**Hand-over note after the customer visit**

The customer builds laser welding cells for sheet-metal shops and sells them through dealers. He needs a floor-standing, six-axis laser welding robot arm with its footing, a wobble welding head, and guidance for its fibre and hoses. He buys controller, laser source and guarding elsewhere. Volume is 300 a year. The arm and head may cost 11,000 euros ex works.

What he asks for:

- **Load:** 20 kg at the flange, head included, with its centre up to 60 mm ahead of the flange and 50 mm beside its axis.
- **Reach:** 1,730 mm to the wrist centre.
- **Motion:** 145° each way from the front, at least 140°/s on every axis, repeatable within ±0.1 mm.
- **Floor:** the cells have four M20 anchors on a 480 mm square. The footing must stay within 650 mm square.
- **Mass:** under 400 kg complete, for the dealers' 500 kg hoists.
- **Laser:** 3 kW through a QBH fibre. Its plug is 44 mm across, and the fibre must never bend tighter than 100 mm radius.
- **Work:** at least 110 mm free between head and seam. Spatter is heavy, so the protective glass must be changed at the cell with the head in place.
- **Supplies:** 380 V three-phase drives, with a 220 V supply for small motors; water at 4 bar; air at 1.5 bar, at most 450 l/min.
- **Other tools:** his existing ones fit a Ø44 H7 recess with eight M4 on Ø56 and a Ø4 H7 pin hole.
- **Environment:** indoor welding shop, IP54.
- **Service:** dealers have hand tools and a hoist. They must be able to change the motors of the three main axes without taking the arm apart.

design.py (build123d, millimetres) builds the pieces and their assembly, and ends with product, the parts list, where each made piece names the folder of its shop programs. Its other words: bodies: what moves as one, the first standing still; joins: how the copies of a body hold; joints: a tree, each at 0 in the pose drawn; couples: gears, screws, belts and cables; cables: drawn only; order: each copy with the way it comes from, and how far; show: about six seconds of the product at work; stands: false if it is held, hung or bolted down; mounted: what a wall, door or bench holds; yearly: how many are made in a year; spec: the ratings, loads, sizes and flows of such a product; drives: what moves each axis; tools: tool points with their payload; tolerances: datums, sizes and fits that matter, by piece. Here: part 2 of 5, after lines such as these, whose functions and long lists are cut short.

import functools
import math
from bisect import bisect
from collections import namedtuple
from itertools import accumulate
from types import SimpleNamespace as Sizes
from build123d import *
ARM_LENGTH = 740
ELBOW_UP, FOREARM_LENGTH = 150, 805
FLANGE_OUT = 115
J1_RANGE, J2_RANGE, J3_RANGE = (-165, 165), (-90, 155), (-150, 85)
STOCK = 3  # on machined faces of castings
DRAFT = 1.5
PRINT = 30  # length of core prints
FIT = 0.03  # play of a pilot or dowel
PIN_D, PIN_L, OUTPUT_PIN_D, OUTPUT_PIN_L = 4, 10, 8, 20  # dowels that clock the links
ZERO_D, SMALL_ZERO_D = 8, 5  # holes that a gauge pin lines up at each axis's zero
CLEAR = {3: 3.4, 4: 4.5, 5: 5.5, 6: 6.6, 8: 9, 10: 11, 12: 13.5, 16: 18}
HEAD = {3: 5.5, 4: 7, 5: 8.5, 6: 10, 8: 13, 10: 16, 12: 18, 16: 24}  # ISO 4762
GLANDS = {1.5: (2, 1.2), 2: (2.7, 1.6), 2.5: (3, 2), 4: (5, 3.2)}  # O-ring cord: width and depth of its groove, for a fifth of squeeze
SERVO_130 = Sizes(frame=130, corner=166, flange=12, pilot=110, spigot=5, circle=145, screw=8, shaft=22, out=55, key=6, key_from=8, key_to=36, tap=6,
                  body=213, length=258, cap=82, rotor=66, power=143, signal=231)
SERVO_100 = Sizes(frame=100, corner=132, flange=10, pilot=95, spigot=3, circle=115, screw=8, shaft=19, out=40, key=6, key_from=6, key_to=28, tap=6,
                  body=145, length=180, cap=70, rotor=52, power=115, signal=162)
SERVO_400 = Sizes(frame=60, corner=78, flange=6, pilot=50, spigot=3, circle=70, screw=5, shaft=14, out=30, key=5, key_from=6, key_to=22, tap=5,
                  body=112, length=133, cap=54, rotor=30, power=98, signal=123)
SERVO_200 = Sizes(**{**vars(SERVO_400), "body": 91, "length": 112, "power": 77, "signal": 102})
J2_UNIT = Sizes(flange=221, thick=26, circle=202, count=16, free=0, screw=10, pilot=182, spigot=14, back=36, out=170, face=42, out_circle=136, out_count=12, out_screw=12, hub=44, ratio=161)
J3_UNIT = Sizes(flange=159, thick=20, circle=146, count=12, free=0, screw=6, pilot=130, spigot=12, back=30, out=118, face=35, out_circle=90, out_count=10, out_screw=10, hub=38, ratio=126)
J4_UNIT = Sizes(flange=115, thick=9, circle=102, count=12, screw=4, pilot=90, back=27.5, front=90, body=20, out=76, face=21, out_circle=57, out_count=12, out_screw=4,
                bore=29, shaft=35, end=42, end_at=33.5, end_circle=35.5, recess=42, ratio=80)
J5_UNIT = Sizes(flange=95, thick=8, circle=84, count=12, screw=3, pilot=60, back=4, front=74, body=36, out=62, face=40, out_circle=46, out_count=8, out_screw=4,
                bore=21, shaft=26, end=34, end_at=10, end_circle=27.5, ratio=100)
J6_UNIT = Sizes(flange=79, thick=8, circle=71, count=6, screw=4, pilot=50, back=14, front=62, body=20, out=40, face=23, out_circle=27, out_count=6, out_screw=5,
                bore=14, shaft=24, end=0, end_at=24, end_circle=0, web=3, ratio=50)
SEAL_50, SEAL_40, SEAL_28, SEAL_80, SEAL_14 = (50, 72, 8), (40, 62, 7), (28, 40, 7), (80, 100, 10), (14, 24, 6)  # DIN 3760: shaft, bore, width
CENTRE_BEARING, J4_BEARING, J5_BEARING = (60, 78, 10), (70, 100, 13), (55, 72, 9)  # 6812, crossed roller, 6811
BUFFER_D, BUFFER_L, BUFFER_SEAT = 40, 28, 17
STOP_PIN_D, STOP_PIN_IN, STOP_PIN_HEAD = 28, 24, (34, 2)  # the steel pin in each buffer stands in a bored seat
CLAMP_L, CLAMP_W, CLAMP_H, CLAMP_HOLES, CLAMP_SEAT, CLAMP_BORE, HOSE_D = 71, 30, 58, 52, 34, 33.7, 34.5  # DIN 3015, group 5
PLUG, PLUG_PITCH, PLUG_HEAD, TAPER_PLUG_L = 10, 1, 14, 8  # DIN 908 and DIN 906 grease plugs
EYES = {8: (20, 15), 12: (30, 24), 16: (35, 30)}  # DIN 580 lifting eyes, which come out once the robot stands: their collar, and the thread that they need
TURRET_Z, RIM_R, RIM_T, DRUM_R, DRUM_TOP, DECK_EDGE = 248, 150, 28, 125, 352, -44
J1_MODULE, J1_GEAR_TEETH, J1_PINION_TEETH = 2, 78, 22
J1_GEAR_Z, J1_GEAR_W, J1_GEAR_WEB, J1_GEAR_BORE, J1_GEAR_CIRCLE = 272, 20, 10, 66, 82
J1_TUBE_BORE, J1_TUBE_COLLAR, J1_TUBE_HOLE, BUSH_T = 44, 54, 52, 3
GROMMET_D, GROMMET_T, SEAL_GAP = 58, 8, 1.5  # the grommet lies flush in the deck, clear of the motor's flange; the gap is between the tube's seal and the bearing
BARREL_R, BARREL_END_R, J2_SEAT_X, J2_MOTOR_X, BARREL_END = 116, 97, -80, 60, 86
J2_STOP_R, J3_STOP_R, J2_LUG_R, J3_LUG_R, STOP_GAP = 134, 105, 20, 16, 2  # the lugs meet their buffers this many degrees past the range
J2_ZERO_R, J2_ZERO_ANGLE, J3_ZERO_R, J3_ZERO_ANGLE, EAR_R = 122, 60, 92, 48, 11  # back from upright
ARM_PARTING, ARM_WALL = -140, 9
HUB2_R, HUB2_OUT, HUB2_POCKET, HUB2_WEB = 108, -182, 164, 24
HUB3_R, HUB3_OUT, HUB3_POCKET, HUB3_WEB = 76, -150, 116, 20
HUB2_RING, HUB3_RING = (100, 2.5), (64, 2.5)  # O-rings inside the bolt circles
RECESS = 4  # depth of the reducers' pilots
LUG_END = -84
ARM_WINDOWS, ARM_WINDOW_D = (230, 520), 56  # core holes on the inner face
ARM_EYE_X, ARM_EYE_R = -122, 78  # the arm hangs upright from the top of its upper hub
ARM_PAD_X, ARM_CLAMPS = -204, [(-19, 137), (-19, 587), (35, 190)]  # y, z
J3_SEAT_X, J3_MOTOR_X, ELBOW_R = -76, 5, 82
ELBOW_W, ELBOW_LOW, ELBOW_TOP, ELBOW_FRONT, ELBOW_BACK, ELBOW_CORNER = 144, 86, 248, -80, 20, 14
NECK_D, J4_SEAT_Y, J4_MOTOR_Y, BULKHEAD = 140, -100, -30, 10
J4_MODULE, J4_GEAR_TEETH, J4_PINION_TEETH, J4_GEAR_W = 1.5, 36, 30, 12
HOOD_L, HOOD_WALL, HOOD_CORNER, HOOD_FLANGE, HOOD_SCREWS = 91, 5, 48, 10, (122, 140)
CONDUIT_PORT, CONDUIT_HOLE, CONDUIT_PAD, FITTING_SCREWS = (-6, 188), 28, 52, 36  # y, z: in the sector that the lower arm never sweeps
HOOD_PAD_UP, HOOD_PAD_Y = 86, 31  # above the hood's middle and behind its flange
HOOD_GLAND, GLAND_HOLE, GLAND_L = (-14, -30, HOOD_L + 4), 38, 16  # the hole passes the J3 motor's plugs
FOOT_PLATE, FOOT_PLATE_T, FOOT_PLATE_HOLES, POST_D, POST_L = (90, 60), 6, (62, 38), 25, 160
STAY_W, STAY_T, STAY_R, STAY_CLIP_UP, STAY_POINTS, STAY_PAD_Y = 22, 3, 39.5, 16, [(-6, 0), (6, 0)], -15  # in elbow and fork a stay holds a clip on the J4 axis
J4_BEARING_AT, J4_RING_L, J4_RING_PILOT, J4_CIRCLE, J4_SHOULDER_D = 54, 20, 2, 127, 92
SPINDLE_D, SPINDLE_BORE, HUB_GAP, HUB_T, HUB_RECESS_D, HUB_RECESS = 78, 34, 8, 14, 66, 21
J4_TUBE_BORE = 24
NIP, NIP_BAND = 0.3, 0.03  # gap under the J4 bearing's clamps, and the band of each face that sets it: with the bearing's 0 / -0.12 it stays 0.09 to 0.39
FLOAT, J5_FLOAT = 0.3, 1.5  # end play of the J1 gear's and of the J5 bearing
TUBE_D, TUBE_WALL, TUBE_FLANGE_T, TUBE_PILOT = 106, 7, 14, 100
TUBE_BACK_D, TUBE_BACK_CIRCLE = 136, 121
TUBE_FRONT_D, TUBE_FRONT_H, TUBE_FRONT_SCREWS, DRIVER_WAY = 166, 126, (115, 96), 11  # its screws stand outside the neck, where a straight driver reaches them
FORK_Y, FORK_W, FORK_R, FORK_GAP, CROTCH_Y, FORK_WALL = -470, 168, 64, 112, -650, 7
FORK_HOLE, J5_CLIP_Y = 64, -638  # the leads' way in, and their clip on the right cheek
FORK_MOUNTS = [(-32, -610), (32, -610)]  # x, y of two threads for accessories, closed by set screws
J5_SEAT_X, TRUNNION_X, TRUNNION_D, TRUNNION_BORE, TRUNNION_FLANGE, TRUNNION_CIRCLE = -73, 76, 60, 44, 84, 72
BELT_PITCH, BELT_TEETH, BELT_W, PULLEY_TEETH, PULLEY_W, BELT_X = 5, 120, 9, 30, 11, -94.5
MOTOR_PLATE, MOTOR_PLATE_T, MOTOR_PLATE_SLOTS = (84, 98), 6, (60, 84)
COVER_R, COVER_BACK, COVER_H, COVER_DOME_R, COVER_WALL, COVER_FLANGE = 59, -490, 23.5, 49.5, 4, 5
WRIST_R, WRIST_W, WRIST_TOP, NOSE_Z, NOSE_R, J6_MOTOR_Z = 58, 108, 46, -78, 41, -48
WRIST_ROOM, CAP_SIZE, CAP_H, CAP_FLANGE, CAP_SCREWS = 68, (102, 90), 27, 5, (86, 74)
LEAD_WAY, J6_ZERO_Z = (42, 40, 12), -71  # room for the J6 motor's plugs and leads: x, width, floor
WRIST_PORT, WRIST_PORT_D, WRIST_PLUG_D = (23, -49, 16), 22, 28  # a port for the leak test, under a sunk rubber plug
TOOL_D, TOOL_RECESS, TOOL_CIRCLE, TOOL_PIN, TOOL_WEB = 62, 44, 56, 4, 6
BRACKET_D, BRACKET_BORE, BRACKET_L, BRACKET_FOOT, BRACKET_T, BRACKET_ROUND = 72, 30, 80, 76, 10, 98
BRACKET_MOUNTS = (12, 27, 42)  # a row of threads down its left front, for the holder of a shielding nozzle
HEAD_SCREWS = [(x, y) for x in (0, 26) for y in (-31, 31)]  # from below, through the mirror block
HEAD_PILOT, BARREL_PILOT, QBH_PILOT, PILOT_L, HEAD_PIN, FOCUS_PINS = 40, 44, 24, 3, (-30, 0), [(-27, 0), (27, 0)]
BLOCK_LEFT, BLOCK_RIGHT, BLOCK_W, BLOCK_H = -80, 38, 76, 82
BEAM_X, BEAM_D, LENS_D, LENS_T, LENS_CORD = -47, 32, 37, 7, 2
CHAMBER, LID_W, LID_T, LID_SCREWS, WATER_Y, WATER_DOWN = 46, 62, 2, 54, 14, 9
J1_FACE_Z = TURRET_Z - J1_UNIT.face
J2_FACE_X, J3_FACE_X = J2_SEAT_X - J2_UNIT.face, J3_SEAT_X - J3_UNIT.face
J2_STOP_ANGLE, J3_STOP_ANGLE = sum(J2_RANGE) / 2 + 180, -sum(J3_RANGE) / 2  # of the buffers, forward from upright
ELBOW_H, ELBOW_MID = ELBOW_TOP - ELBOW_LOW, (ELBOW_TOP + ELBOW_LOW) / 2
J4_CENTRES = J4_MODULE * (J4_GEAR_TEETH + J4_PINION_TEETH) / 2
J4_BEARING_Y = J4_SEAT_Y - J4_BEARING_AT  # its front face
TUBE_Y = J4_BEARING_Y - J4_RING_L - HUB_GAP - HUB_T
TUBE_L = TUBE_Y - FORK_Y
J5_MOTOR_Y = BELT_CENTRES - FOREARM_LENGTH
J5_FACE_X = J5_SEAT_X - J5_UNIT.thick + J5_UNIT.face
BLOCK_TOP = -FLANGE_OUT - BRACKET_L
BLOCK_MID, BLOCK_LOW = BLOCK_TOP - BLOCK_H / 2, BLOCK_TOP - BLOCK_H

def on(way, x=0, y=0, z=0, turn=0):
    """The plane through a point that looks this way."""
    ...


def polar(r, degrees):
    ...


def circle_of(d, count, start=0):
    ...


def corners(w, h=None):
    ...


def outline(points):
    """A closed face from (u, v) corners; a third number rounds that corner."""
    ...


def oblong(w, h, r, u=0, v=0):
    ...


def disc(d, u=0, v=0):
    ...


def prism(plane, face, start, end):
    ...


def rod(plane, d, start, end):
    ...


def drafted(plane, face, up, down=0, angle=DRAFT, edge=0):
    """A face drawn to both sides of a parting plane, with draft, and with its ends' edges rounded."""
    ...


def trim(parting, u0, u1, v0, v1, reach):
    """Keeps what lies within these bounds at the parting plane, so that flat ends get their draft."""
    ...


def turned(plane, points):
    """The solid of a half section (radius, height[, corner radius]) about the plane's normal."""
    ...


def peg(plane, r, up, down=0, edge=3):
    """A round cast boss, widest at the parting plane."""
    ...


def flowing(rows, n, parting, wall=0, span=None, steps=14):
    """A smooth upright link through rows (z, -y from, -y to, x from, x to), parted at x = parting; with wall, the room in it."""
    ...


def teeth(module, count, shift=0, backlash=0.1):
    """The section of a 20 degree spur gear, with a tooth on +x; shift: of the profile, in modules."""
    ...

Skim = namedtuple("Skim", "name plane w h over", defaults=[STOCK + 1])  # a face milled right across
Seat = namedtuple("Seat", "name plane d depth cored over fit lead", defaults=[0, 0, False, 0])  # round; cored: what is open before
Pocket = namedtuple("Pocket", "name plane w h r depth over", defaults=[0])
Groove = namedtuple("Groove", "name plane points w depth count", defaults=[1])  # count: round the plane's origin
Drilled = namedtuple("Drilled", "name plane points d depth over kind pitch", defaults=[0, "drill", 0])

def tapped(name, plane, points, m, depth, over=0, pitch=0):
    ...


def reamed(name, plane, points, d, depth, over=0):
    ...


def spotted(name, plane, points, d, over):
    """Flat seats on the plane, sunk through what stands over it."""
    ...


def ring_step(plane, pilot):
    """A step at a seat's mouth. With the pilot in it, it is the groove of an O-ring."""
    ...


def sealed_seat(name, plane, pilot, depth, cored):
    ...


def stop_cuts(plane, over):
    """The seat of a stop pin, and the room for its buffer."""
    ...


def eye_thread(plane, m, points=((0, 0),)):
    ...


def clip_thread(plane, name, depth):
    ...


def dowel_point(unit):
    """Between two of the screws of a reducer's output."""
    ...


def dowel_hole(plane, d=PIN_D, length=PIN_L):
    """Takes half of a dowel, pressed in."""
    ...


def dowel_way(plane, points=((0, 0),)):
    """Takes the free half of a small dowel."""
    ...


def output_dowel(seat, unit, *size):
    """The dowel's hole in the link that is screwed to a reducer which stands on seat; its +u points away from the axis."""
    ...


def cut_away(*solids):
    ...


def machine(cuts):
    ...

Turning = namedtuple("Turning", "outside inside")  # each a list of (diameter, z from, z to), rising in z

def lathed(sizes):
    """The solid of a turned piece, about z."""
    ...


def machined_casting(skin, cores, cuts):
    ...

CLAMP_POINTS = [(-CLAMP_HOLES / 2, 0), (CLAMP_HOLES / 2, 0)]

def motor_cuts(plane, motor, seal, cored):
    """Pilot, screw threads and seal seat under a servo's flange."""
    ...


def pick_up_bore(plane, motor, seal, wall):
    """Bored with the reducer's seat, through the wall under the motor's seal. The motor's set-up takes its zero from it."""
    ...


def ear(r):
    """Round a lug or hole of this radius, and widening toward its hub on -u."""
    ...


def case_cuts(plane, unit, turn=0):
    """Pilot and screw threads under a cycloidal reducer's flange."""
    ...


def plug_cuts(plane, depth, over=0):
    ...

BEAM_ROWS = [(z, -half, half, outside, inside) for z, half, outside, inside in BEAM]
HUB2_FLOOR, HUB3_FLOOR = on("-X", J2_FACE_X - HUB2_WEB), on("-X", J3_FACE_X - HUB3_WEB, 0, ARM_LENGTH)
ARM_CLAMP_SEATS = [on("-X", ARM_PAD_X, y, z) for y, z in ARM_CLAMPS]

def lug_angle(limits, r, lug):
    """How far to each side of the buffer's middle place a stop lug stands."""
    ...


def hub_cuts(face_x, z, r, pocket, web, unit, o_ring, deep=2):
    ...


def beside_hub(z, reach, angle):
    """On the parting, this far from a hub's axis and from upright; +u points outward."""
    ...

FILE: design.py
LUGS = [(beside_hub(z, reach, side * angle), r) for side in (-1, 1) for z, reach, angle, r in
        ((0, J2_STOP_R, 180 - lug_angle(J2_RANGE, J2_STOP_R, J2_LUG_R), J2_LUG_R), (ARM_LENGTH, J3_STOP_R, lug_angle(J3_RANGE, J3_STOP_R, J3_LUG_R), J3_LUG_R))]
EARS, EAR_IN, EAR_OUT = [beside_hub(z, reach, side * angle) for side in (-1, 1) for z, reach, angle in ((0, J2_ZERO_R, J2_ZERO_ANGLE), (ARM_LENGTH, J3_ZERO_R, J3_ZERO_ANGLE))], 14, 9
ARM_JIG = [reamed("ear holes", plane.offset(EAR_IN), [(0, 0)], ZERO_D, EAR_IN + EAR_OUT + 1) for plane in EARS]  # they hold the arm on the mill; the rear two are the zero holes
ARM_EYE = [eye_thread(Plane(Pos(ARM_PARTING, 0, ARM_LENGTH + ARM_EYE_R) * Rot(0, DRAFT, 0) * Pos(ARM_EYE_X - ARM_PARTING, 0)), 8)]
J2_OUT_SEAT, J3_OUT_SEAT = on("-X", J2_SEAT_X), on("-X", J3_SEAT_X, 0, ARM_LENGTH)
ARM_DOWELS = [output_dowel(seat, unit, OUTPUT_PIN_D, OUTPUT_PIN_L) for seat, unit in ((J2_OUT_SEAT, J2_UNIT), (J3_OUT_SEAT, J3_UNIT))]
ARM_CUTS = [*hub_cuts(J2_FACE_X, 0, HUB2_R, HUB2_POCKET, HUB2_WEB, J2_UNIT, HUB2_RING), *hub_cuts(J3_FACE_X, ARM_LENGTH, HUB3_R, HUB3_POCKET, HUB3_WEB, J3_UNIT, HUB3_RING),
            *ARM_DOWELS, *(tapped("clamp threads", plane, CLAMP_POINTS, 6, 14) for plane in ARM_CLAMP_SEATS)]


@functools.cache
def arm_skin():
    with BuildPart() as skin:
        add(flowing(BEAM_ROWS, 3.4, ARM_PARTING))
        for z, r, face_x, out in ((0, HUB2_R, J2_FACE_X, HUB2_OUT), (ARM_LENGTH, HUB3_R, J3_FACE_X, HUB3_OUT)):
            hub = on("+X", ARM_PARTING, 0, z)
            inner, outer, slope = face_x + RECESS + STOCK - ARM_PARTING, out - ARM_PARTING, math.tan(math.radians(DRAFT))
            add(turned(hub, [(0, outer), (r + outer * slope, outer, 8), (r, 0), (r - inner * slope, inner, 2), (0, inner)]))
        for lug, r in LUGS:  # stop lugs, on ears
            add(peg(lug, r + 1, LUG_END - ARM_PARTING))
            add(drafted(lug, ear(r + 1), EAR_IN + 2, EAR_OUT + 2, 3, 3))
        for plane in EARS:
            add(drafted(plane, ear(EAR_R - 3), EAR_IN, EAR_OUT, 3, 3))
        add(drafted(on("+X", ARM_PARTING, 0, ARM_LENGTH + ARM_EYE_R - 6), oblong(EYES[8][0] + 8, 12, 3), ARM_EYE_X - ARM_PARTING + EYES[8][0] / 2 + 2, 3, edge=1.5))
        for y, z in ARM_CLAMPS:
            add(drafted(on("-X", ARM_PARTING - 14, y, z), oblong(CLAMP_L + 8, CLAMP_W + 8, 8), ARM_PARTING - 14 - ARM_PAD_X, angle=2, edge=1.5))
        cut_away(turned(HUB2_FLOOR, [(0, 2), (HUB2_POCKET / 2 + 1, 2, 2), (HUB2_POCKET / 2 + 4, 70), (0, 70)]))
    return skin.part


@functools.cache
def arm_cores():
    with BuildPart() as core:
        add(flowing(BEAM_ROWS, 3.4, ARM_PARTING, ARM_WALL, (HUB2_POCKET / 2 + 16, ARM_LENGTH - HUB3_R - 4)))
        for y, z in ARM_CLAMPS:  # metal for the clamps' threads
            cut_away(drafted(on("+X", ARM_PAD_X, y, z), oblong(CLAMP_L + 6, CLAMP_W, 10), 25, angle=8, edge=4))
        add([peg(on("+X", ARM_PARTING - 4, 0, z), ARM_WINDOW_D / 2, 22 + PRINT) for z in ARM_WINDOWS])
    return [core.part, turned(HUB3_FLOOR, [(0, 2), (HUB3_POCKET / 2 + 1, 2, 2), (HUB3_POCKET / 2 + 2, 18), (HUB3_POCKET / 2 + 1, 60), (0, 60)])]


def make_lower_arm():
    return machined_casting(arm_skin(), arm_cores(), ARM_JIG + ARM_EYE + ARM_CUTS)


# ==== Elbow housing: the J3 barrel under the J4 gear box

J3_SEAT, J3_MOTOR_SEAT = on("-X", J3_SEAT_X), on("+X", J3_MOTOR_X, turn=-45)
J4_SEAT, J4_MOTOR_SEAT = on("-Y", 0, J4_SEAT_Y, ELBOW_UP), on("+Y", 0, J4_MOTOR_Y, ELBOW_UP + J4_CENTRES)
HOOD_FACE = on("+Y", 0, ELBOW_BACK, ELBOW_MID)
J3_BUFFER = Plane(J3_SEAT.location * Rot(0, 0, 90 - J3_STOP_ANGLE) * Pos(J3_STOP_R, 0))
J3_ZERO = Plane(J3_SEAT.location * Rot(0, 0, 90 + J3_ZERO_ANGLE) * Pos(J3_ZERO_R, 0, -2))
CONDUIT_SEAT, SPARE_PORT = on("-X", -ELBOW_W / 2 - 2, *CONDUIT_PORT), on("+X", ELBOW_W / 2, *CONDUIT_PORT)
J4_POINTS, ELBOW_STAY_SEAT = circle_of(J4_CIRCLE, 8, 22.5), on("+Y", STAY_R, STAY_PAD_Y, ELBOW_UP, -90)
J3_PLUG_SEAT, J4_PLUG_SEAT = on("-Y", -34, 3 - ELBOW_R), on("+X", ELBOW_W / 2 - 2, -56, ELBOW_UP - 20)
ELBOW_CUTS = [
    Skim("neck face", J4_SEAT, NECK_D + 6, NECK_D + 6, STOCK + 2),
    Seat("J4 unit seat", J4_SEAT, J4_UNIT.pilot, J4_UNIT.back + 1.5, J4_UNIT.pilot - 10, 0, True, 0.5),
    tapped("J4 unit threads", J4_SEAT, circle_of(J4_UNIT.circle, J4_UNIT.count, 15), J4_UNIT.screw, 13),
    tapped("bearing housing threads", J4_SEAT, J4_POINTS, 6, 18),
    *plug_cuts(J3_PLUG_SEAT, 18, 3),
    Skim("hood face", Plane(HOOD_FACE.location * Pos(0, 1)), ELBOW_W + 6, ELBOW_H + 4, STOCK + 3),
    Pocket("motor face", J4_MOTOR_SEAT, SERVO_400.frame + 4, SERVO_400.frame + 4, 8, 0, STOCK),
    *sealed_seat("J4 motor pilot", J4_MOTOR_SEAT, SERVO_400.pilot, BULKHEAD + 1, 0),
    Seat("tube seal seat", on("+Y", 0, J4_MOTOR_Y + STOCK, ELBOW_UP), SEAL_28[1], SEAL_28[2] + STOCK, 0, 0, True),
    Seat("tube hole", on("+Y", 0, J4_MOTOR_Y - SEAL_28[2], ELBOW_UP), SEAL_28[0] + 4, BULKHEAD - SEAL_28[2] + 1),
    tapped("J4 motor threads", J4_MOTOR_SEAT, circle_of(SERVO_400.circle, 4, 45), SERVO_400.screw, BULKHEAD + 2),
    Pocket("stay seat", ELBOW_STAY_SEAT, STAY_W + 16, 26, 6.5, 0, STOCK), tapped("stay threads", ELBOW_STAY_SEAT, STAY_POINTS, 4, 9),
    tapped("hood threads", HOOD_FACE, corners(*HOOD_SCREWS), 5, 12),
    Seat("reducer face", J3_SEAT, 2 * ELBOW_R + 2, 0, J3_UNIT.pilot - 12, STOCK),
    *case_cuts(J3_SEAT, J3_UNIT),
    pick_up_bore(J3_MOTOR_SEAT, SERVO_100, SEAL_40, 15),
    *stop_cuts(J3_BUFFER, STOCK),
    reamed("zero hole", J3_ZERO, [(0, 0)], ZERO_D, 14),
    Skim("conduit pad", Plane(CONDUIT_SEAT.location * Rot(0, 0, 90)), CONDUIT_PAD + 4, CONDUIT_PAD + 11),
    *(Seat("conduit hole", plane, CONDUIT_HOLE, 14) for plane in (CONDUIT_SEAT, SPARE_PORT)),
    tapped("fitting threads", CONDUIT_SEAT, corners(FITTING_SCREWS), 4, 10.5),  # drilled right through the wall
    Seat("motor face", J3_MOTOR_SEAT, SERVO_100.corner + 4, 0, 46, STOCK),
    *motor_cuts(J3_MOTOR_SEAT, SERVO_100, SEAL_40, 46),
    *plug_cuts(J4_PLUG_SEAT, 26, 3)]


@functools.cache
def elbow_skin():
    back, half = ELBOW_BACK + STOCK + 0.5, ELBOW_W / 2
    with BuildPart() as skin:
        add(drafted(on("+X"), outline([(ELBOW_FRONT, ELBOW_LOW - 1, 18), (back + 40, ELBOW_LOW - 1, 18), (back + 40, ELBOW_TOP + 1, 18), (ELBOW_FRONT, ELBOW_TOP + 1, 18)]), half, half, 1.1, ELBOW_CORNER - 2))
        add(rod(J4_SEAT, NECK_D, -40, 2 * STOCK))
        trim(on("+X"), J4_SEAT_Y - STOCK - 0.5, back, 0, 2 * ELBOW_TOP, half + 1)
        add(turned(on("+X"), [(0, J3_SEAT_X - STOCK), (ELBOW_R - 1.5, J3_SEAT_X - STOCK, 2), (ELBOW_R + 0.6, 0), (ELBOW_R + 0.3, J3_MOTOR_X + STOCK, 4), (0, J3_MOTOR_X + STOCK)]))
        add(drafted(on("+X"), outline([(-76, 0, 8), (back - 1, 0, 8), (back - 1, ELBOW_LOW + 24, 8), (ELBOW_FRONT + 3, ELBOW_LOW + 24, 8)]), J3_MOTOR_X + 1, half - 6, DRAFT, 4))
        add(drafted(J3_BUFFER.offset(J3_SEAT_X), ear(BUFFER_D / 2), -J3_SEAT_X + STOCK, 4, edge=2))
        add(drafted(J3_ZERO.offset(J3_ZERO.origin.X), ear(EAR_R - 3), -J3_ZERO.origin.X, 4, edge=2))
        add(drafted(CONDUIT_SEAT.offset(-4), oblong(CONDUIT_PAD, CONDUIT_PAD, 5, 0.5), 4 + STOCK, angle=3, edge=1))
    return skin.part


@functools.cache
def elbow_cores():
    gear_end, bore = J4_MOTOR_Y - BULKHEAD - J4_SEAT_Y, J3_UNIT.pilot / 2 - STOCK
    with BuildPart() as gears:
        add(turned(J4_SEAT, [(0, PRINT + 8), (J4_UNIT.pilot / 2 - STOCK, PRINT), (J4_UNIT.pilot / 2 - STOCK, -gear_end + 34), (J4_UNIT.pilot / 2 + 8, -gear_end + 30, 3), (J4_UNIT.pilot / 2 + 8, -gear_end, 4), (0, -gear_end)]))
        add(drafted(J4_MOTOR_SEAT.offset(-BULKHEAD - 32), oblong(96, 68, 16, 0, -2), 32, edge=3))
    rear = drafted(HOOD_FACE.offset(J4_MOTOR_Y + STOCK - ELBOW_BACK), oblong(ELBOW_W - 18, ELBOW_H - 16, HOOD_CORNER - 12), ELBOW_BACK - J4_MOTOR_Y + 2 * PRINT, angle=0.001, edge=3)
    rear = rear.intersect(drafted(on("+X"), oblong(2 * (ELBOW_BACK + PRINT) + 200, 400, 9, -100, ELBOW_MID), ELBOW_W, ELBOW_W)).solids()[0]
    rear = rear.cut(drafted(ELBOW_STAY_SEAT.offset(J4_MOTOR_Y - STAY_PAD_Y), oblong(STAY_W + 8, 40, 6, 0, -10), STAY_PAD_Y - J4_MOTOR_Y + STOCK, angle=3, edge=2)).solids()[0]  # the stay's pad
    barrel = turned(on("+X"), [(0, J3_SEAT_X - PRINT), (bore - 1, J3_SEAT_X - PRINT), (bore, J3_SEAT_X - STOCK), (bore, J3_SEAT_X + 25, 3), (ELBOW_R - 13, J3_SEAT_X + 32, 4), (ELBOW_R - 13, -21, 6),
                               (25, -21, 3), (25, J3_MOTOR_X + STOCK), (24, J3_MOTOR_X + PRINT), (0, J3_MOTOR_X + PRINT)])
    return [gears.part, rear, barrel]


def make_elbow_housing():
    return machined_casting(elbow_skin(), elbow_cores(), ELBOW_CUTS)


# ==== Elbow hood, over the J4 motor. It stands on z = 0; +y is the elbow's top.

HOOD_TOP = on("+Y", 0, HOOD_PAD_UP, HOOD_PAD_Y)
HOOD_BACK = on("+Z", *HOOD_GLAND)
HOOD_CUTS = [
    Skim("joint face", on("-Z"), ELBOW_W + 14, ELBOW_H + 26, 6),
    Drilled("screw holes", on("-Z"), corners(*HOOD_SCREWS), CLEAR[5], HOOD_FLANGE + 2),
    Skim("post pad", on("+Y", 0, HOOD_PAD_UP, HOOD_L / 2 - 10), FOOT_PLATE[0] + 10, HOOD_L, 5),
    tapped("post threads", HOOD_TOP, corners(*FOOT_PLATE_HOLES), 6, 17),
    Skim("gland boss", HOOD_BACK, CONDUIT_PAD + 6, CONDUIT_PAD + 11),
    Seat("gland hole", HOOD_BACK, GLAND_HOLE, 14),
    tapped("gland threads", HOOD_BACK, corners(FITTING_SCREWS), 4, 13)]


@functools.cache
def hood_skin():
    floor = on("+Z", z=-STOCK)
    with BuildPart() as skin:
        add(drafted(floor, oblong(ELBOW_W - 1, ELBOW_H - 1, HOOD_CORNER), HOOD_L + STOCK, edge=16))
        add(drafted(floor, oblong(ELBOW_W, ELBOW_H, ELBOW_CORNER), HOOD_FLANGE + STOCK, edge=1.5))
        add(drafted(floor, oblong(FOOT_PLATE[0] + 4, 40, 6, 0, HOOD_PAD_UP - 16), HOOD_PAD_Y + FOOT_PLATE[1] / 2 + 2 * STOCK, angle=1.2, edge=3))
        add(drafted(HOOD_BACK.offset(-12), oblong(CONDUIT_PAD, CONDUIT_PAD, 6), 12 + 2, angle=3, edge=1))
    return skin.part


def shell_core(mouth, height, floor, angle, edge):
    """The room in a cover whose rim lies at z = floor, with its print below."""
    plane = on("+Z", z=floor)
    return drafted(plane, mouth, height - floor, angle=angle, edge=edge).fuse(drafted(plane, mouth, 0, PRINT, 3)).solids()


@functools.cache
def hood_cores():
    return shell_core(oblong(ELBOW_W - 2 * HOOD_WALL - 1, ELBOW_H - 2 * HOOD_WALL - 1, HOOD_CORNER - HOOD_WALL), HOOD_L - HOOD_WALL, -STOCK, DRAFT, 16 - HOOD_WALL)


def make_elbow_hood():
    return machined_casting(hood_skin(), hood_cores(), HOOD_CUTS)


# ==== Forearm tube. Its back flange stands on z = 0.

TUBE_BACK_POINTS, TUBE_FRONT_POINTS = circle_of(TUBE_BACK_CIRCLE, 6), corners(*TUBE_FRONT_SCREWS)
TUBE_SPIGOT, J4_ZERO, TUBE_BACK_PIN, TUBE_FRONT_PIN = 3, (0, TUBE_BACK_CIRCLE / 2), (0, -TUBE_BACK_CIRCLE / 2), (62, 23)
TUBE_HOLES = [Drilled("back flange holes", on("-Z"), TUBE_BACK_POINTS, CLEAR[6], TUBE_FLANGE_T + 1), Drilled("way of the zero pin", on("-Z", *J4_ZERO), [(0, 0)], SMALL_ZERO_D + 1, TUBE_FLANGE_T + 1),
              Drilled("front flange holes", on("+Z", z=TUBE_L), TUBE_FRONT_POINTS, CLEAR[8], TUBE_FLANGE_T + 1), Drilled("ways to the back screws", on("+Z", z=TUBE_L), TUBE_BACK_POINTS, DRIVER_WAY, TUBE_FLANGE_T + 1),
              dowel_way(on("-Z", *TUBE_BACK_PIN)), dowel_way(on("+Z", *TUBE_FRONT_PIN, TUBE_L))]


@functools.cache
def tube_skin():
    r, back, front, end = TUBE_D / 2, TUBE_BACK_D / 2 + 2, TUBE_FRONT_D / 2 + 2, TUBE_SPIGOT + 2
    with BuildPart() as skin:
        add(turned(Plane.XY, [(0, -PRINT), (back, -PRINT), (back, TUBE_FLANGE_T + 1), (r, TUBE_FLANGE_T + 3, 2), (r, TUBE_L - TUBE_FLANGE_T - 3, 2),
                              (front, TUBE_L - TUBE_FLANGE_T - 1), (front, TUBE_L + PRINT), (0, TUBE_L + PRINT)]))
        trim(on("+X"), -TUBE_L, TUBE_L, -end - 1, TUBE_L + end + 1, front + 1)
        flange = prism(Plane.XY, disc(2 * front + 2), TUBE_L / 2, TUBE_L + PRINT)
        cut_away(*flange.cut(drafted(on("+X"), oblong(TUBE_FRONT_H, 4 * TUBE_L, 9), front + 2, front + 2, 1.1)).solids())  # flats, level with the fork
    return skin.part


@functools.cache
def tube_cores():
    r = TUBE_D / 2 - TUBE_WALL
    return [turned(Plane.XY, [(0, -PRINT - 14), (r, -PRINT - 4), (r, TUBE_L + PRINT + 4), (0, TUBE_L + PRINT + 14)])]


def make_forearm_tube():
    pilot = (TUBE_PILOT - FIT) / 2
    with BuildPart() as tube:
        add(tube_skin())
        cut_away(*tube_cores())
        for plane, d in ((on("-Z"), TUBE_BACK_D), (on("+Z", z=TUBE_L), TUBE_FRONT_D)):  # turned ends
            cut_away(turned(plane, [(0, TUBE_SPIGOT), (pilot - 0.5, TUBE_SPIGOT), (pilot, TUBE_SPIGOT - 0.5), (pilot, 0), (d / 2 - 0.5, 0), (d / 2, -0.5), (d / 2, -TUBE_FLANGE_T), (TUBE_D / 2 + 0.2, -TUBE_FLANGE_T),
                                    (TUBE_D / 2 + 0.2, -TUBE_FLANGE_T - 6), (d, -TUBE_FLANGE_T - 6), (d, PRINT), (0, PRINT)]))
        machine(TUBE_HOLES)
    return tube.part


# ==== Wrist fork: a box for the J5 motor, and two cheeks

FORK_BACK = on("+Y", 0, FORK_Y)
FORK_LEFT, FORK_RIGHT = on("-X", -FORK_W / 2, -FOREARM_LENGTH), on("+X", FORK_W / 2, -FOREARM_LENGTH, 0, 180)  # +u is forward on both
J5_SEAT, J5_MOTOR_SEAT, TRUNNION_SEAT = on("-X", J5_SEAT_X, -FOREARM_LENGTH), on("-X", J5_SEAT_X, J5_MOTOR_Y), on("+X", TRUNNION_X, -FOREARM_LENGTH)
COVER_L = FOREARM_LENGTH + COVER_BACK

COVER_POINTS = [(u, side * (COVER_R - 5.5)) for u in (18 - COVER_L, -150, -30) for side in (-1, 1)] + [polar(COVER_R - 5.5, a) for a in (-40, 40)]
FORK_WINDOW = (77, 66, 8, J5_MOTOR_Y + 4.5)
FORK_DOWEL, J5_ZERO_R = dowel_hole(on("+Y", TUBE_FRONT_PIN[0], FORK_Y, TUBE_FRONT_PIN[1])), COVER_R - 6  # the right cover closes the zero hole
FORK_STAY_SEAT, J5_CLIP_SEAT = on("+Y", -STAY_R, FORK_Y - TUBE_SPIGOT - 1, 0, 90), on("+X", FORK_W / 2, J5_CLIP_Y, 0, 90)
FORK_JIG = [tapped("accessory threads", on("+Z", z=FORK_R), FORK_MOUNTS, 6, FORK_WALL + 4)]
FORK_CUTS = [
    *(Skim("cover face", Plane(side.location * Pos(-(FORK_Y + FOREARM_LENGTH - FORK_R) / 2, 0)), FORK_Y + FOREARM_LENGTH + FORK_R + 12, 2 * FORK_R + 6) for side in (FORK_LEFT, FORK_RIGHT)),
    *(tapped("cover threads", side, COVER_POINTS, 4, 10) for side in (FORK_LEFT, FORK_RIGHT)),
    Seat("J5 unit recess", FORK_LEFT, J5_UNIT.flange + 2, FORK_W / 2 + J5_SEAT_X, J5_UNIT.front - 10),
    Seat("J5 unit seat", J5_SEAT, J5_UNIT.front, -J5_SEAT_X - FORK_GAP / 2 + 1, J5_UNIT.front - 10, 0, True, 0.5),
    tapped("J5 unit threads", J5_SEAT, circle_of(J5_UNIT.circle, J5_UNIT.count, 15), J5_UNIT.screw, 10),
    Pocket("motor plate recess", J5_MOTOR_SEAT.offset(FORK_W / 2 + J5_SEAT_X), MOTOR_PLATE[0] + 8, MOTOR_PLATE[1] + 3, 9, FORK_W / 2 + J5_SEAT_X),
    tapped("motor plate threads", J5_MOTOR_SEAT, corners(*MOTOR_PLATE_SLOTS), 5, 12),
    Seat("trunnion recess", FORK_RIGHT, TRUNNION_FLANGE + 2, FORK_W / 2 - TRUNNION_X, TRUNNION_D - 10),
    Seat("trunnion seat", TRUNNION_SEAT, TRUNNION_D, TRUNNION_X - FORK_GAP / 2 + 1, TRUNNION_D - 10, 0, True, 0.5),
    tapped("trunnion threads", TRUNNION_SEAT, circle_of(TRUNNION_CIRCLE, 4, 45), 5, 12),
    Skim("tube face", FORK_BACK, FORK_W + 6, 2 * FORK_R + 6),
    Seat("tube seat", FORK_BACK, TUBE_PILOT, TUBE_SPIGOT + 1, FORK_HOLE - 4, 0, True, 0.5),
    tapped("stay threads", FORK_STAY_SEAT, STAY_POINTS, 4, 11, TUBE_SPIGOT + 1), clip_thread(J5_CLIP_SEAT, "J5", 9),
    tapped("tube threads", FORK_BACK, TUBE_FRONT_POINTS, 8, 18), FORK_DOWEL,
    reamed("zero hole", FORK_RIGHT, [(J5_ZERO_R, 0)], SMALL_ZERO_D, (FORK_W - FORK_GAP) / 2 + 1)]


def round_nosed(r, back, corner):
    """A strip 2 r wide from u = -back, with a round nose about the origin."""
    face = Face(Wire([Edge.make_line((-back, -r), (0, -r)), Edge.make_three_point_arc((0, -r), (r, 0), (0, r)), Edge.make_line((0, r), (-back, r)), Edge.make_line((-back, r), (-back, -r))]))
    return face.fillet_2d(corner, face.vertices().group_by(Axis.X)[0])


@functools.cache
def fork_skin():
    half, back, front = FORK_W / 2 + STOCK + 0.5, FORK_Y + STOCK + 0.5, -FOREARM_LENGTH - FORK_R - 20
    with BuildPart() as skin:
        side = prism(FORK_LEFT, round_nosed(FORK_R, FOREARM_LENGTH + FORK_Y + 40, 12), -FORK_W - STOCK - 1, STOCK + 1)
        add(side.fillet(10, [e for f in side.faces().filter_by(Axis.X) for e in f.edges()]))
        plan = outline([(-half, front, 4), (half, front, 4), (half, back, 22), (-half, back, 22)])
        add(drafted(Plane.XY, plan, FORK_R + 2, FORK_R + 2, 1.2), mode=Mode.INTERSECT)
        gap = drafted(on("-Z", z=FORK_R + 2), oblong(FORK_GAP + 2.8, 300, 10, 0, 150 - CROTCH_Y - 1.4), FORK_R + 2, angle=1.2)
        cut_away(gap, gap.mirror(Plane.XY))
    return skin.part


@functools.cache
def fork_cores():
    reach, axis = FORK_W / 2 + PRINT, on("+X", 0, -FOREARM_LENGTH)
    with BuildPart() as box:
        room = prism(FORK_BACK, oblong(124, 2 * (FORK_R - FORK_WALL), 34), CROTCH_Y + FORK_WALL + 1 - FORK_Y, -13)
        add(room.fillet(5, [e for f in room.faces().filter_by(Axis.Y) for e in f.edges()]))
        cut_away(*(peg(Plane(FORK_BACK.location * Pos(*p) * Rot(180, 0, 0)), 11, 30) for p in TUBE_FRONT_POINTS))  # metal for the tube's threads
        add(prism(on("+X"), oblong(*FORK_WINDOW), -reach, reach))
        add(rod(FORK_BACK, FORK_HOLE, -20, PRINT))
    bores = turned(axis, [(0, -reach - 8), (J5_UNIT.front / 2 - STOCK, -reach), (J5_UNIT.front / 2 - STOCK, -20), (TRUNNION_D / 2 - STOCK, 20), (TRUNNION_D / 2 - STOCK, reach), (0, reach + 6)])
    cheeks = [drafted(side.offset(-19), oblong(84, 86, 14, -100), 19 + PRINT, angle=0.001, edge=4) for side in (FORK_LEFT, FORK_RIGHT)]
    prints = drafted(Plane.XY, oblong(2 * reach - 4, 2 * (FORK_Y + PRINT - 2 + FOREARM_LENGTH), 4, 0, -FOREARM_LENGTH), FORK_R, FORK_R)
    return [core.intersect(prints).solids()[0] for core in (box.part, bores, *cheeks)]


def make_wrist_fork():
    return machined_casting(fork_skin(), fork_cores(), FORK_JIG + FORK_CUTS)


# ==== Fork cover, the same on both sides. It stands on z = 0, with the J5 axis at the origin.

COVER_CUTS = [Skim("joint face", on("-Z", (COVER_R - COVER_L) / 2), COVER_L + COVER_R + 8, 2 * COVER_R + 8),
              Drilled("screw holes", on("-Z"), COVER_POINTS, CLEAR[4], COVER_FLANGE + 1)]


@functools.cache
def cover_skin():
    floor = on("+Z", z=-STOCK)
    with BuildPart() as skin:
        add(drafted(floor, round_nosed(COVER_R, COVER_L, 14), COVER_FLANGE + STOCK, edge=1))
        add(drafted(floor, round_nosed(COVER_DOME_R + 0.5, COVER_L - 3, 18), COVER_H + STOCK, angle=6, edge=9))
    return skin.part


@functools.cache
def cover_cores():
    return shell_core(round_nosed(COVER_DOME_R + 0.5 - COVER_WALL, COVER_L - 3 - COVER_WALL, 18 - COVER_WALL), COVER_H - COVER_WALL, -STOCK, 6, 9 - COVER_WALL)


def make_fork_cover():
    return machined_casting(cover_skin(), cover_cores(), COVER_CUTS)


# ==== Wrist body: the J5 barrel, with the J6 motor standing in it and a tapered nose

WRIST_LEFT, WRIST_RIGHT, WRIST_FACE = on("-X", -WRIST_W / 2), on("+X", WRIST_W / 2), on("+Z", z=WRIST_TOP)
J5_OUT_POINTS = circle_of(J5_UNIT.out_circle, J5_UNIT.out_count, 22.5)
J5_SCREW_SEAT, J6_SEAT, J6_MOTOR_SEAT = on("+X", J5_FACE_X + 6), on("-Z", z=NOSE_Z), on("+Z", z=J6_MOTOR_Z)
J6_PLUG_SEAT, WRIST_PLUG_SEAT = on("-Y", 0, -NOSE_R + 1, -58), on("-Y", *WRIST_PORT)
J6_VENT_SEAT, J5_OUT_SEAT = on("+Y", 0, NOSE_R + 2, -58), on("+X", J5_FACE_X - J5_UNIT.face, turn=22.5)
J5_DOWEL = output_dowel(J5_OUT_SEAT, J5_UNIT)
WRIST_JIG = [tapped("grease outlet", J6_VENT_SEAT, [(0, 0)], PLUG, 21, 4, PLUG_PITCH)]
WRIST_CUTS = [
    Skim("cap face", WRIST_FACE, WRIST_W + 6, CAP_SIZE[1] + 12, 6),
    Pocket("motor face", J6_MOTOR_SEAT, SERVO_200.frame + 3, SERVO_200.frame + 3, 9.5, 0, 2),
    ring_step(J6_MOTOR_SEAT, SERVO_200.pilot),
    tapped("cap threads", WRIST_FACE, corners(*CAP_SCREWS), 4, 9),
    Skim("nose face", J6_SEAT, 2 * NOSE_R + 8, 2 * NOSE_R + 8, STOCK + 2),
    Seat("J6 bore", J6_SEAT, J6_UNIT.pilot, J6_MOTOR_Z - NOSE_Z + 1, J6_UNIT.pilot - 10, 0, True, 0.5),
    Drilled("ways to the motor threads", J6_SEAT, circle_of(SERVO_200.circle, 4, 45), CLEAR[SERVO_200.screw], 15),
    tapped("motor threads", J6_SEAT.offset(-17), circle_of(SERVO_200.circle, 4, 45), SERVO_200.screw, J6_MOTOR_Z - NOSE_Z - 15, 17),
    tapped("J6 unit threads", J6_SEAT, circle_of(J6_UNIT.circle, J6_UNIT.count), J6_UNIT.screw, 10),
    Seat("room for the J5 unit", WRIST_LEFT, J5_UNIT.front + 3, WRIST_W / 2 + J5_FACE_X - 3, 0, 2),
    Seat("J5 output seat", on("-X", J5_FACE_X - 3), J5_UNIT.out, 3, 0, 0, True, 0.5),
    Drilled("J5 screw holes", on("-X", J5_FACE_X), J5_OUT_POINTS, CLEAR[4], 8),
    J5_DOWEL, spotted("J5 zero hole's seat", WRIST_RIGHT.offset(-7), [(0, -J5_ZERO_R)], SMALL_ZERO_D + 3, 7), reamed("J5 zero hole", WRIST_RIGHT.offset(-7), [(0, -J5_ZERO_R)], SMALL_ZERO_D, 6, 7),
    Seat("bearing seat", WRIST_RIGHT, J5_BEARING[1] - 0.02, J5_BEARING[2], J5_BEARING[1] - 10, 2, True),
    spotted("J5 screw seats", J5_SCREW_SEAT, J5_OUT_POINTS, 9, 1.5),
    Groove("flute", on("-Y", 0, -WRIST_R), [(0, -48), (0, -92)], 18, WRIST_R - NOSE_R + 1),
    reamed("J6 zero hole", on("-Y", 0, 1 - NOSE_R, J6_ZERO_Z), [(0, 0)], PIN_D, 5),  # a gauge with two pins lines it up with the tool flange's
    *plug_cuts(J6_PLUG_SEAT, 17), Seat("plug recess", WRIST_PLUG_SEAT, WRIST_PLUG_D + 2, 0, 0, 10), Seat("test port", WRIST_PLUG_SEAT, WRIST_PORT_D, 22)]


@functools.cache
def wrist_skin():
    half, top = WRIST_W / 2, WRIST_TOP + STOCK
    with BuildPart() as skin:
        add(turned(on("+X"), [(0, -half - 1), (WRIST_R, -half - 1, 13), (WRIST_R, half + 1, 13), (0, half + 1)]))
        add(turned(Plane.XY, [(0, NOSE_Z - 2 * STOCK), (NOSE_R - 1.5, NOSE_Z - 2 * STOCK), (NOSE_R + 8.5, J6_MOTOR_Z + 4, 40), (half - 3, -10), (0, -10)]))
        add(drafted(on("-Y"), oblong(CAP_SIZE[0] + 2.6, top + 20, 9, 0, top / 2 + 10), CAP_SIZE[1] / 2, CAP_SIZE[1] / 2, edge=6))
        trim(on("-Y"), -half - 0.3, half + 0.3, NOSE_Z - STOCK - 0.5, top + 0.5, WRIST_R + 1)
    return skin.part


@functools.cache
def wrist_cores():
    with BuildPart() as core:
        add(drafted(J6_MOTOR_SEAT.offset(2), oblong(WRIST_ROOM, WRIST_ROOM, 10, 0.5), WRIST_TOP - J6_MOTOR_Z + PRINT, angle=0.001, edge=2))
        add(drafted(on("+Z", z=LEAD_WAY[2]), oblong(24, LEAD_WAY[1], 5, LEAD_WAY[0] - 12), WRIST_TOP + PRINT - LEAD_WAY[2], angle=0.001, edge=2))
        add(rod(J6_SEAT, J6_UNIT.pilot - 2 * STOCK, NOSE_Z, PRINT))
        add(rod(on("+X"), J5_BEARING[1] - 2 * STOCK, 0, WRIST_W / 2 + PRINT))
        trim(on("-Y"), -WRIST_W, WRIST_W / 2 + PRINT - 2, NOSE_Z - PRINT + 2, WRIST_TOP + PRINT - 2, WRIST_R)
    return [core.part]


def make_wrist_body():
    return machined_casting(wrist_skin(), wrist_cores(), WRIST_JIG + WRIST_CUTS)


CAP_CUTS = [Skim("joint face", on("-Z"), CAP_SIZE[0] + 8, CAP_SIZE[1] + 8),
            Drilled("screw holes", on("-Z"), corners(*CAP_SCREWS), CLEAR[4], CAP_FLANGE + 1)]


@functools.cache
def cap_skin():
    floor = on("+Z", z=-STOCK)
    with BuildPart() as skin:
        add(drafted(floor, oblong(*CAP_SIZE, 8), CAP_FLANGE + STOCK, edge=1))
        add(drafted(floor, oblong(CAP_SIZE[0] - 2, CAP_SIZE[1] - 2, 36), CAP_H + STOCK, angle=8, edge=12))
    return skin.part


@functools.cache
def cap_cores():
    return shell_core(oblong(CAP_SIZE[0] - 2 - 2 * COVER_WALL, CAP_SIZE[1] - 2 - 2 * COVER_WALL, 36 - COVER_WALL), CAP_H - COVER_WALL, -STOCK, 8, 12 - COVER_WALL)


def make_wrist_cap():
    return machined_casting(cap_skin(), cap_cores(), CAP_CUTS)


# ==== Gears and pinions, case hardened

def pinion_sizes(motor, outside, module, count, shift=0, topped=0):
    """A pinion that is keyed on a servo's shaft and drawn onto its end by a screw, whose head is sunk where the teeth leave room. Its mouth stands on z = 0."""
    start, (_, face, length) = motor.spigot + 0.5, outside[-1]
    floor = motor.out - start
    sunk = module * count > 2 * HEAD[motor.tap]
    seat = floor + (14 if motor.tap > 5 else 4.5) if sunk else length
    inside = [(motor.shaft, 0, floor), (CLEAR[motor.tap], floor, seat)] + [(HEAD[motor.tap] + 1, seat, length)] * sunk
    return Sizes(motor=motor, module=module, count=count, shift=shift, start=start, seat=seat, face=face, length=length, keyway=min(1.5 * motor.shaft, floor - 5), key_top=motor.shaft / 2 + 0.47 * motor.key,
                 turning=Turning([*outside[:-1], (module * (count + 2 + 2 * shift - 2 * topped), face, length)], inside))


J1_PINION = pinion_sizes(SERVO_130, [(SEAL_50[0], 0, 34), (37, 34, 53.5), (0, 53.5, 75.5)], J1_MODULE, J1_PINION_TEETH)
# These two are the suns of their reducers' first stages, with crank gears of 48 and 50 teeth: 1 + 40 x 48 / 12 = 161 and 1 + 40 x 50 / 16 = 126
J2_PINION = pinion_sizes(SERVO_130, [(SEAL_50[0], 0, 34), (36, 34, 82), (15, 82, 103), (0, 103, 125)], 1.5, 12, 0.5, topped=0.1)  # its tips are shortened, in modules, to keep a land
J3_PINION = pinion_sizes(SERVO_100, [(SEAL_40[0], 0, 42), (13.5, 42, 62), (0, 62, 75)], 1, 16, 0.25)
J4_PINION = pinion_sizes(SERVO_400, [(26, 0, 24), (0, 24, 24 + J4_GEAR_W)], J4_MODULE, J4_PINION_TEETH)
J1_GEAR = Turning([(J1_MODULE * (J1_GEAR_TEETH + 2), 0, J1_GEAR_W)], [(J1_GEAR_BORE, 0, J1_GEAR_WEB), (124, J1_GEAR_WEB, J1_GEAR_W)])
J4_GEAR = Turning([(J4_MODULE * (J4_GEAR_TEETH + 2), 0, J4_GEAR_W)], [(J4_UNIT.end, 0, 3), (J4_UNIT.bore, 3, J4_GEAR_W)])
J1_GEAR_POINTS, J4_GEAR_POINTS, PULLEY_POINTS = circle_of(J1_GEAR_CIRCLE, 6), circle_of(J4_UNIT.end_circle, 6), circle_of(J5_UNIT.end_circle, 6)
J1_GEAR_HOLES = [Drilled("screw holes", on("-Z"), J1_GEAR_POINTS, CLEAR[6], J1_GEAR_WEB + 1)]
J4_GEAR_HOLES = [Drilled("screw holes", on("+Z", z=J4_GEAR_W), J4_GEAR_POINTS, CLEAR[3], J4_GEAR_W - 2)]


def turned_piece(sizes, cuts=()):
    with BuildPart() as piece:
        add(lathed(sizes))
        machine(cuts)
    return piece.part


def hob(module, count, start, end, shift=0):
    cut_away(*rod(Plane.XY, module * (count + 4), start, end).cut(prism(Plane.XY, teeth(module, count, shift), start - 1, end + 1)).solids())


def keyway(width, top, start, end):
    return prism(Plane.XY, outline([(0, -width / 2), (top, -width / 2), (top, width / 2), (0, width / 2)]), start, end)


def pinion(p):
    with BuildPart() as piece:
        add(lathed(p.turning))
        hob(p.module, p.count, p.face, p.length, p.shift)
        cut_away(keyway(p.motor.key, p.key_top, 0, p.keyway))
    return piece.part


def gear(sizes, holes, module, count):
    with BuildPart() as piece:
        add(lathed(sizes))
        hob(module, count, *sizes.outside[0][1:])
        machine(holes)
    return piece.part


def make_j1_pinion():
    return pinion(J1_PINION)


def make_j2_pinion():
    return pinion(J2_PINION)


def make_j3_pinion():
    return pinion(J3_PINION)


def make_j4_pinion():
    return pinion(J4_PINION)


def make_j1_gear():
    return gear(J1_GEAR, J1_GEAR_HOLES, J1_MODULE, J1_GEAR_TEETH)


def make_j4_gear():
    return gear(J4_GEAR, J4_GEAR_HOLES, J4_MODULE, J4_GEAR_TEETH)


# ==== Turned pieces of the joints

J1_PRESS, J4_PRESS = 0.06, 0.04  # twice the scatter of their stated bands
J1_TUBE_L = DRUM_TOP - GROMMET_T - 1.5 - J1_FACE_Z
J1_TUBE = Turning([(J1_TUBE_COLLAR, -5, 0), (SEAL_50[0] + J1_PRESS, 0, 20), (SEAL_50[0] - 0.02, 20, J1_TUBE_L)], [(J1_TUBE_BORE, -5, J1_TUBE_L)])
HUB_Y = J4_BEARING_Y + 3  # the hub's pilot enters the bearing
HUB_L = HUB_Y - TUBE_Y
HUB_SEAT = HUB_L - HUB_RECESS
J4_TUBE_L = J4_MOTOR_Y + 2 - HUB_Y + HUB_SEAT
J4_TUBE = Turning([(31, -3, 0), (SEAL_28[0] + J4_PRESS, 0, HUB_SEAT), (SEAL_28[0] - 0.02, HUB_SEAT, J4_TUBE_L)], [(J4_TUBE_BORE, -3, J4_TUBE_L)])
BEARING_FROM, HOUSING_L = J4_BEARING_AT - J4_BEARING[2], J4_BEARING_AT + J4_RING_PILOT - NIP
J4_HOUSING = Turning([(NECK_D, 0, HOUSING_L)], [(J4_UNIT.flange, 0, 24), (J4_SHOULDER_D, 24, BEARING_FROM), (J4_BEARING[1], BEARING_FROM, HOUSING_L)])
J4_RING = Turning([(J4_BEARING[1] - FIT, 0, J4_RING_PILOT), (NECK_D, J4_RING_PILOT, J4_RING_L)], [(J4_SHOULDER_D - 2, 0, J4_RING_L - SEAL_80[2]), (SEAL_80[1], J4_RING_L - SEAL_80[2], J4_RING_L)])
SPINDLE_L, SPINDLE_SHOULDER = J4_SEAT_Y - J4_UNIT.face - HUB_Y - NIP, BEARING_FROM - J4_UNIT.face
J4_SPINDLE = Turning([(J4_UNIT.recess - FIT, -2.5, 0), (SPINDLE_D, 0, SPINDLE_SHOULDER), (J4_BEARING[0], SPINDLE_SHOULDER, SPINDLE_L)], [(SPINDLE_BORE, -2.5, SPINDLE_L)])
J4_HUB = Turning([(J4_BEARING[0], 0, 3), (SEAL_80[0], 3, HUB_L - HUB_T), (TUBE_BACK_D, HUB_L - HUB_T, HUB_L)],
                 [(SEAL_28[0], 0, HUB_SEAT), (HUB_RECESS_D, HUB_SEAT, HUB_L - TUBE_SPIGOT - 1), (TUBE_PILOT, HUB_L - TUBE_SPIGOT - 1, HUB_L)])
J4_OUT_POINTS = circle_of(J4_UNIT.out_circle, J4_UNIT.out_count)
J4_FILL_SEAT = on("+Y", 0, NECK_D / 2, BEARING_FROM - 7)
SPINDLE_DOWELS = [dowel_hole(on("-Z", *dowel_point(J4_UNIT))), dowel_hole(on("+Z", *dowel_point(J4_UNIT), SPINDLE_L))]
HUB_DOWEL = dowel_hole(on("+Z", *TUBE_BACK_PIN, HUB_L))
J4_HOUSING_HOLES = [Drilled("screw holes", on("-Z"), J4_POINTS, CLEAR[6], HOUSING_L + 0.5), tapped("grease port", J4_FILL_SEAT, [(0, 0)], PLUG, (NECK_D - J4_SHOULDER_D) / 2 + 2.5, 0, PLUG_PITCH)]
J4_RING_HOLES = [Drilled("screw holes", on("+Z", z=J4_RING_L), J4_POINTS, CLEAR[6], J4_RING_L), reamed("zero hole", on("+Z", z=J4_RING_L), [J4_ZERO], SMALL_ZERO_D, 10)]
J4_SPINDLE_HOLES = [Drilled("screw holes", on("-Z"), J4_OUT_POINTS, CLEAR[4], SPINDLE_L + 1), *SPINDLE_DOWELS]
J4_HUB_HOLES = [Drilled("screw holes", on("-Z"), J4_OUT_POINTS, CLEAR[4], HUB_SEAT + 1), tapped("tube threads", on("+Z", z=HUB_L), TUBE_BACK_POINTS, 6, HUB_T + 2.5),
                dowel_way(on("-Z", *dowel_point(J4_UNIT))), HUB_DOWEL, reamed("zero hole", on("+Z", z=HUB_L), [J4_ZERO], SMALL_ZERO_D, HUB_T + 1)]
STOP_PIN = Turning([(STOP_PIN_D - FIT, -STOP_PIN_IN, BUFFER_L - STOP_PIN_HEAD[1]), (STOP_PIN_HEAD[0], BUFFER_L - STOP_PIN_HEAD[1], BUFFER_L)],
                   [(CLEAR[10], -STOP_PIN_IN, BUFFER_SEAT), (HEAD[10] + 1, BUFFER_SEAT, BUFFER_L)])
TRUNNION_T = 6
TRUNNION_L = TRUNNION_X - WRIST_W / 2 + J5_BEARING[2]
TRUNNION_SHOULDER = TRUNNION_L - J5_BEARING[2] - J5_FLOAT
TRUNNION = Turning([(TRUNNION_FLANGE, -TRUNNION_T, 0), (TRUNNION_D - FIT, 0, TRUNNION_SHOULDER), (J5_BEARING[0], TRUNNION_SHOULDER, TRUNNION_L)], [(TRUNNION_BORE, -TRUNNION_T, TRUNNION_L)])
TRUNNION_HOLES = [Drilled("screw holes", on("-Z", z=-TRUNNION_T), circle_of(TRUNNION_CIRCLE, 4, 45), CLEAR[5], TRUNNION_T + 1)]
PULLEY_D, PULLEY_GROOVE, PULLEY_GAP, PULLEY_L, PULLEY_SEAT = round(BELT_PITCH * PULLEY_TEETH / math.pi - 1.144, 2), 2.16, 3.2, 12, 8  # HTD 5M
J5_PULLEY = Turning([(PULLEY_D, 0, PULLEY_L)], [(J5_UNIT.end, 0, 3), (J5_UNIT.bore, 3, PULLEY_SEAT), (35, PULLEY_SEAT, PULLEY_L)])
J5_PULLEY_HOLES = [Drilled("screw holes", on("+Z", z=PULLEY_SEAT), PULLEY_POINTS, CLEAR[3], PULLEY_SEAT - 2)]
J5_PULLEY_CUTS = [Groove("tooth gaps", on("+Z", z=PULLEY_L), [(PULLEY_D / 2 + 2.5, 0), (PULLEY_D / 2 - PULLEY_GROOVE + PULLEY_GAP / 2, 0)], PULLEY_GAP, PULLEY_L, PULLEY_TEETH)]
TOOL_L = FLANGE_OUT + NOSE_Z - J6_UNIT.face
TOOL_POINTS, TOOL_PIN_AT, J6_OUT_POINTS = circle_of(TOOL_CIRCLE, 8, 22.5), [(TOOL_CIRCLE / 2, 0)], circle_of(J6_UNIT.out_circle, J6_UNIT.out_count)
TOOL_RING, TOOL_RING_H = (14, 1.5), GLANDS[1.5][1]  # the flange is blind, and this O-ring closes the J6 grease room
TOOL_FLANGE = Turning([(TOOL_D, -2, TOOL_L)], [(J6_UNIT.out, -2, 0), (TOOL_RING[0] + 2 * TOOL_RING[1], 0, TOOL_RING_H), (0, TOOL_RING_H, TOOL_WEB), (TOOL_RECESS, TOOL_WEB, TOOL_L)])
J6_DOWEL = dowel_hole(on("-Z", *dowel_point(J6_UNIT)))
TOOL_HOLES = [Drilled("screw holes", on("+Z", z=TOOL_WEB), J6_OUT_POINTS, CLEAR[5], TOOL_WEB + 1), tapped("tool threads", on("+Z", z=TOOL_L), TOOL_POINTS, 4, 8),
              reamed("pin hole", on("+Z", z=TOOL_L), TOOL_PIN_AT, TOOL_PIN, 6), J6_DOWEL._replace(depth=TOOL_WEB + 1), reamed("zero hole", on("+Y", 0, TOOL_D / 2, TOOL_WEB / 2 + 1), [(0, 0)], PIN_D, 5)]


def make_j1_cable_tube():
    return turned_piece(J1_TUBE)


def make_stop_pin():
    return turned_piece(STOP_PIN)


def make_j4_cable_tube():
    return turned_piece(J4_TUBE)


def make_j4_bearing_housing():
    return turned_piece(J4_HOUSING, J4_HOUSING_HOLES)


def make_j4_clamp_ring():
    return turned_piece(J4_RING, J4_RING_HOLES)


def make_j4_spindle():
    return turned_piece(J4_SPINDLE, J4_SPINDLE_HOLES)


def make_j4_hub():
    return turned_piece(J4_HUB, J4_HUB_HOLES)


def make_trunnion():
    return turned_piece(TRUNNION, TRUNNION_HOLES)


def make_j5_pulley():
    return turned_piece(J5_PULLEY, J5_PULLEY_HOLES + J5_PULLEY_CUTS)


def make_tool_flange():
    return turned_piece(TOOL_FLANGE, TOOL_HOLES)


# ==== Laser head. The fibre enters from the rear and ends, 9 inside its quartz cap, in the focus of the collimating lens. A wobble mirror folds the beam
#      down through the focusing lens and the cover glass, to a spot 137 under the gas plate. A slit in that plate blows a sheet of air, 370 l/min at 1.5 bar and
#      about 300 m/s, across the outlet, and turns spatter and fume off the glass. The seam's shielding gas comes from the fixture, or from a nozzle that is chosen for the job and left out.

BRACKET = Turning([(TOOL_RECESS - FIT, -2, 0), (BRACKET_D, 0, BRACKET_L - BRACKET_T), (BRACKET_ROUND, BRACKET_L - BRACKET_T, BRACKET_L), (HEAD_PILOT - FIT, BRACKET_L, BRACKET_L + PILOT_L)],
                  [(BRACKET_BORE, -2, BRACKET_L + PILOT_L)])
BRACKET_HOLES = [Drilled("flange screw holes", on("-Z"), TOOL_POINTS, CLEAR[4], BRACKET_T + 1), reamed("pin hole", on("-Z"), TOOL_PIN_AT, TOOL_PIN + FIT, 6),
                 tapped("accessory threads", Plane(Rot(0, 0, 45) * on("+Y", 0, BRACKET_D / 2).location), [(0, z) for z in BRACKET_MOUNTS], 5, 9)]
BRACKET_CUTS = [Groove("flats", on("+Z", z=BRACKET_L), [(BRACKET_FOOT / 2 + 9, -40), (BRACKET_FOOT / 2 + 9, 40)], 18, BRACKET_T + 1, 4),
                Drilled("ways to the flange screws", on("+Z", z=BRACKET_L), TOOL_POINTS, HEAD[4] + 1, BRACKET_L - BRACKET_T, 0, "flat"),
                tapped("head threads", on("+Z", z=BRACKET_L), HEAD_SCREWS, 5, BRACKET_T + 2), dowel_way(on("+Z", z=BRACKET_L), [HEAD_PIN]),
                Groove("slot", on("+Y", 0, BRACKET_D / 2, BRACKET_L / 2), [(0, -20), (0, 20)], 8, 5)]
BLOCK_FRONT, BLOCK_REAR = on("-Y", BEAM_X, -BLOCK_W / 2, BLOCK_MID), on("+Y", BEAM_X, BLOCK_W / 2, BLOCK_MID)
BLOCK_UNDER, BLOCK_SIDE = on("-Z", BEAM_X, 0, BLOCK_LOW), on("+X", BLOCK_RIGHT, 0, BLOCK_MID)
WATER_FACE, WATER_POINTS = on("-X", BLOCK_LEFT, 0, BLOCK_TOP - WATER_DOWN), [(-WATER_Y, 0), (WATER_Y, 0)]
WATER_CROSS = on("-Y", BEAM_X + 5, -BLOCK_W / 2, BLOCK_TOP - WATER_DOWN)
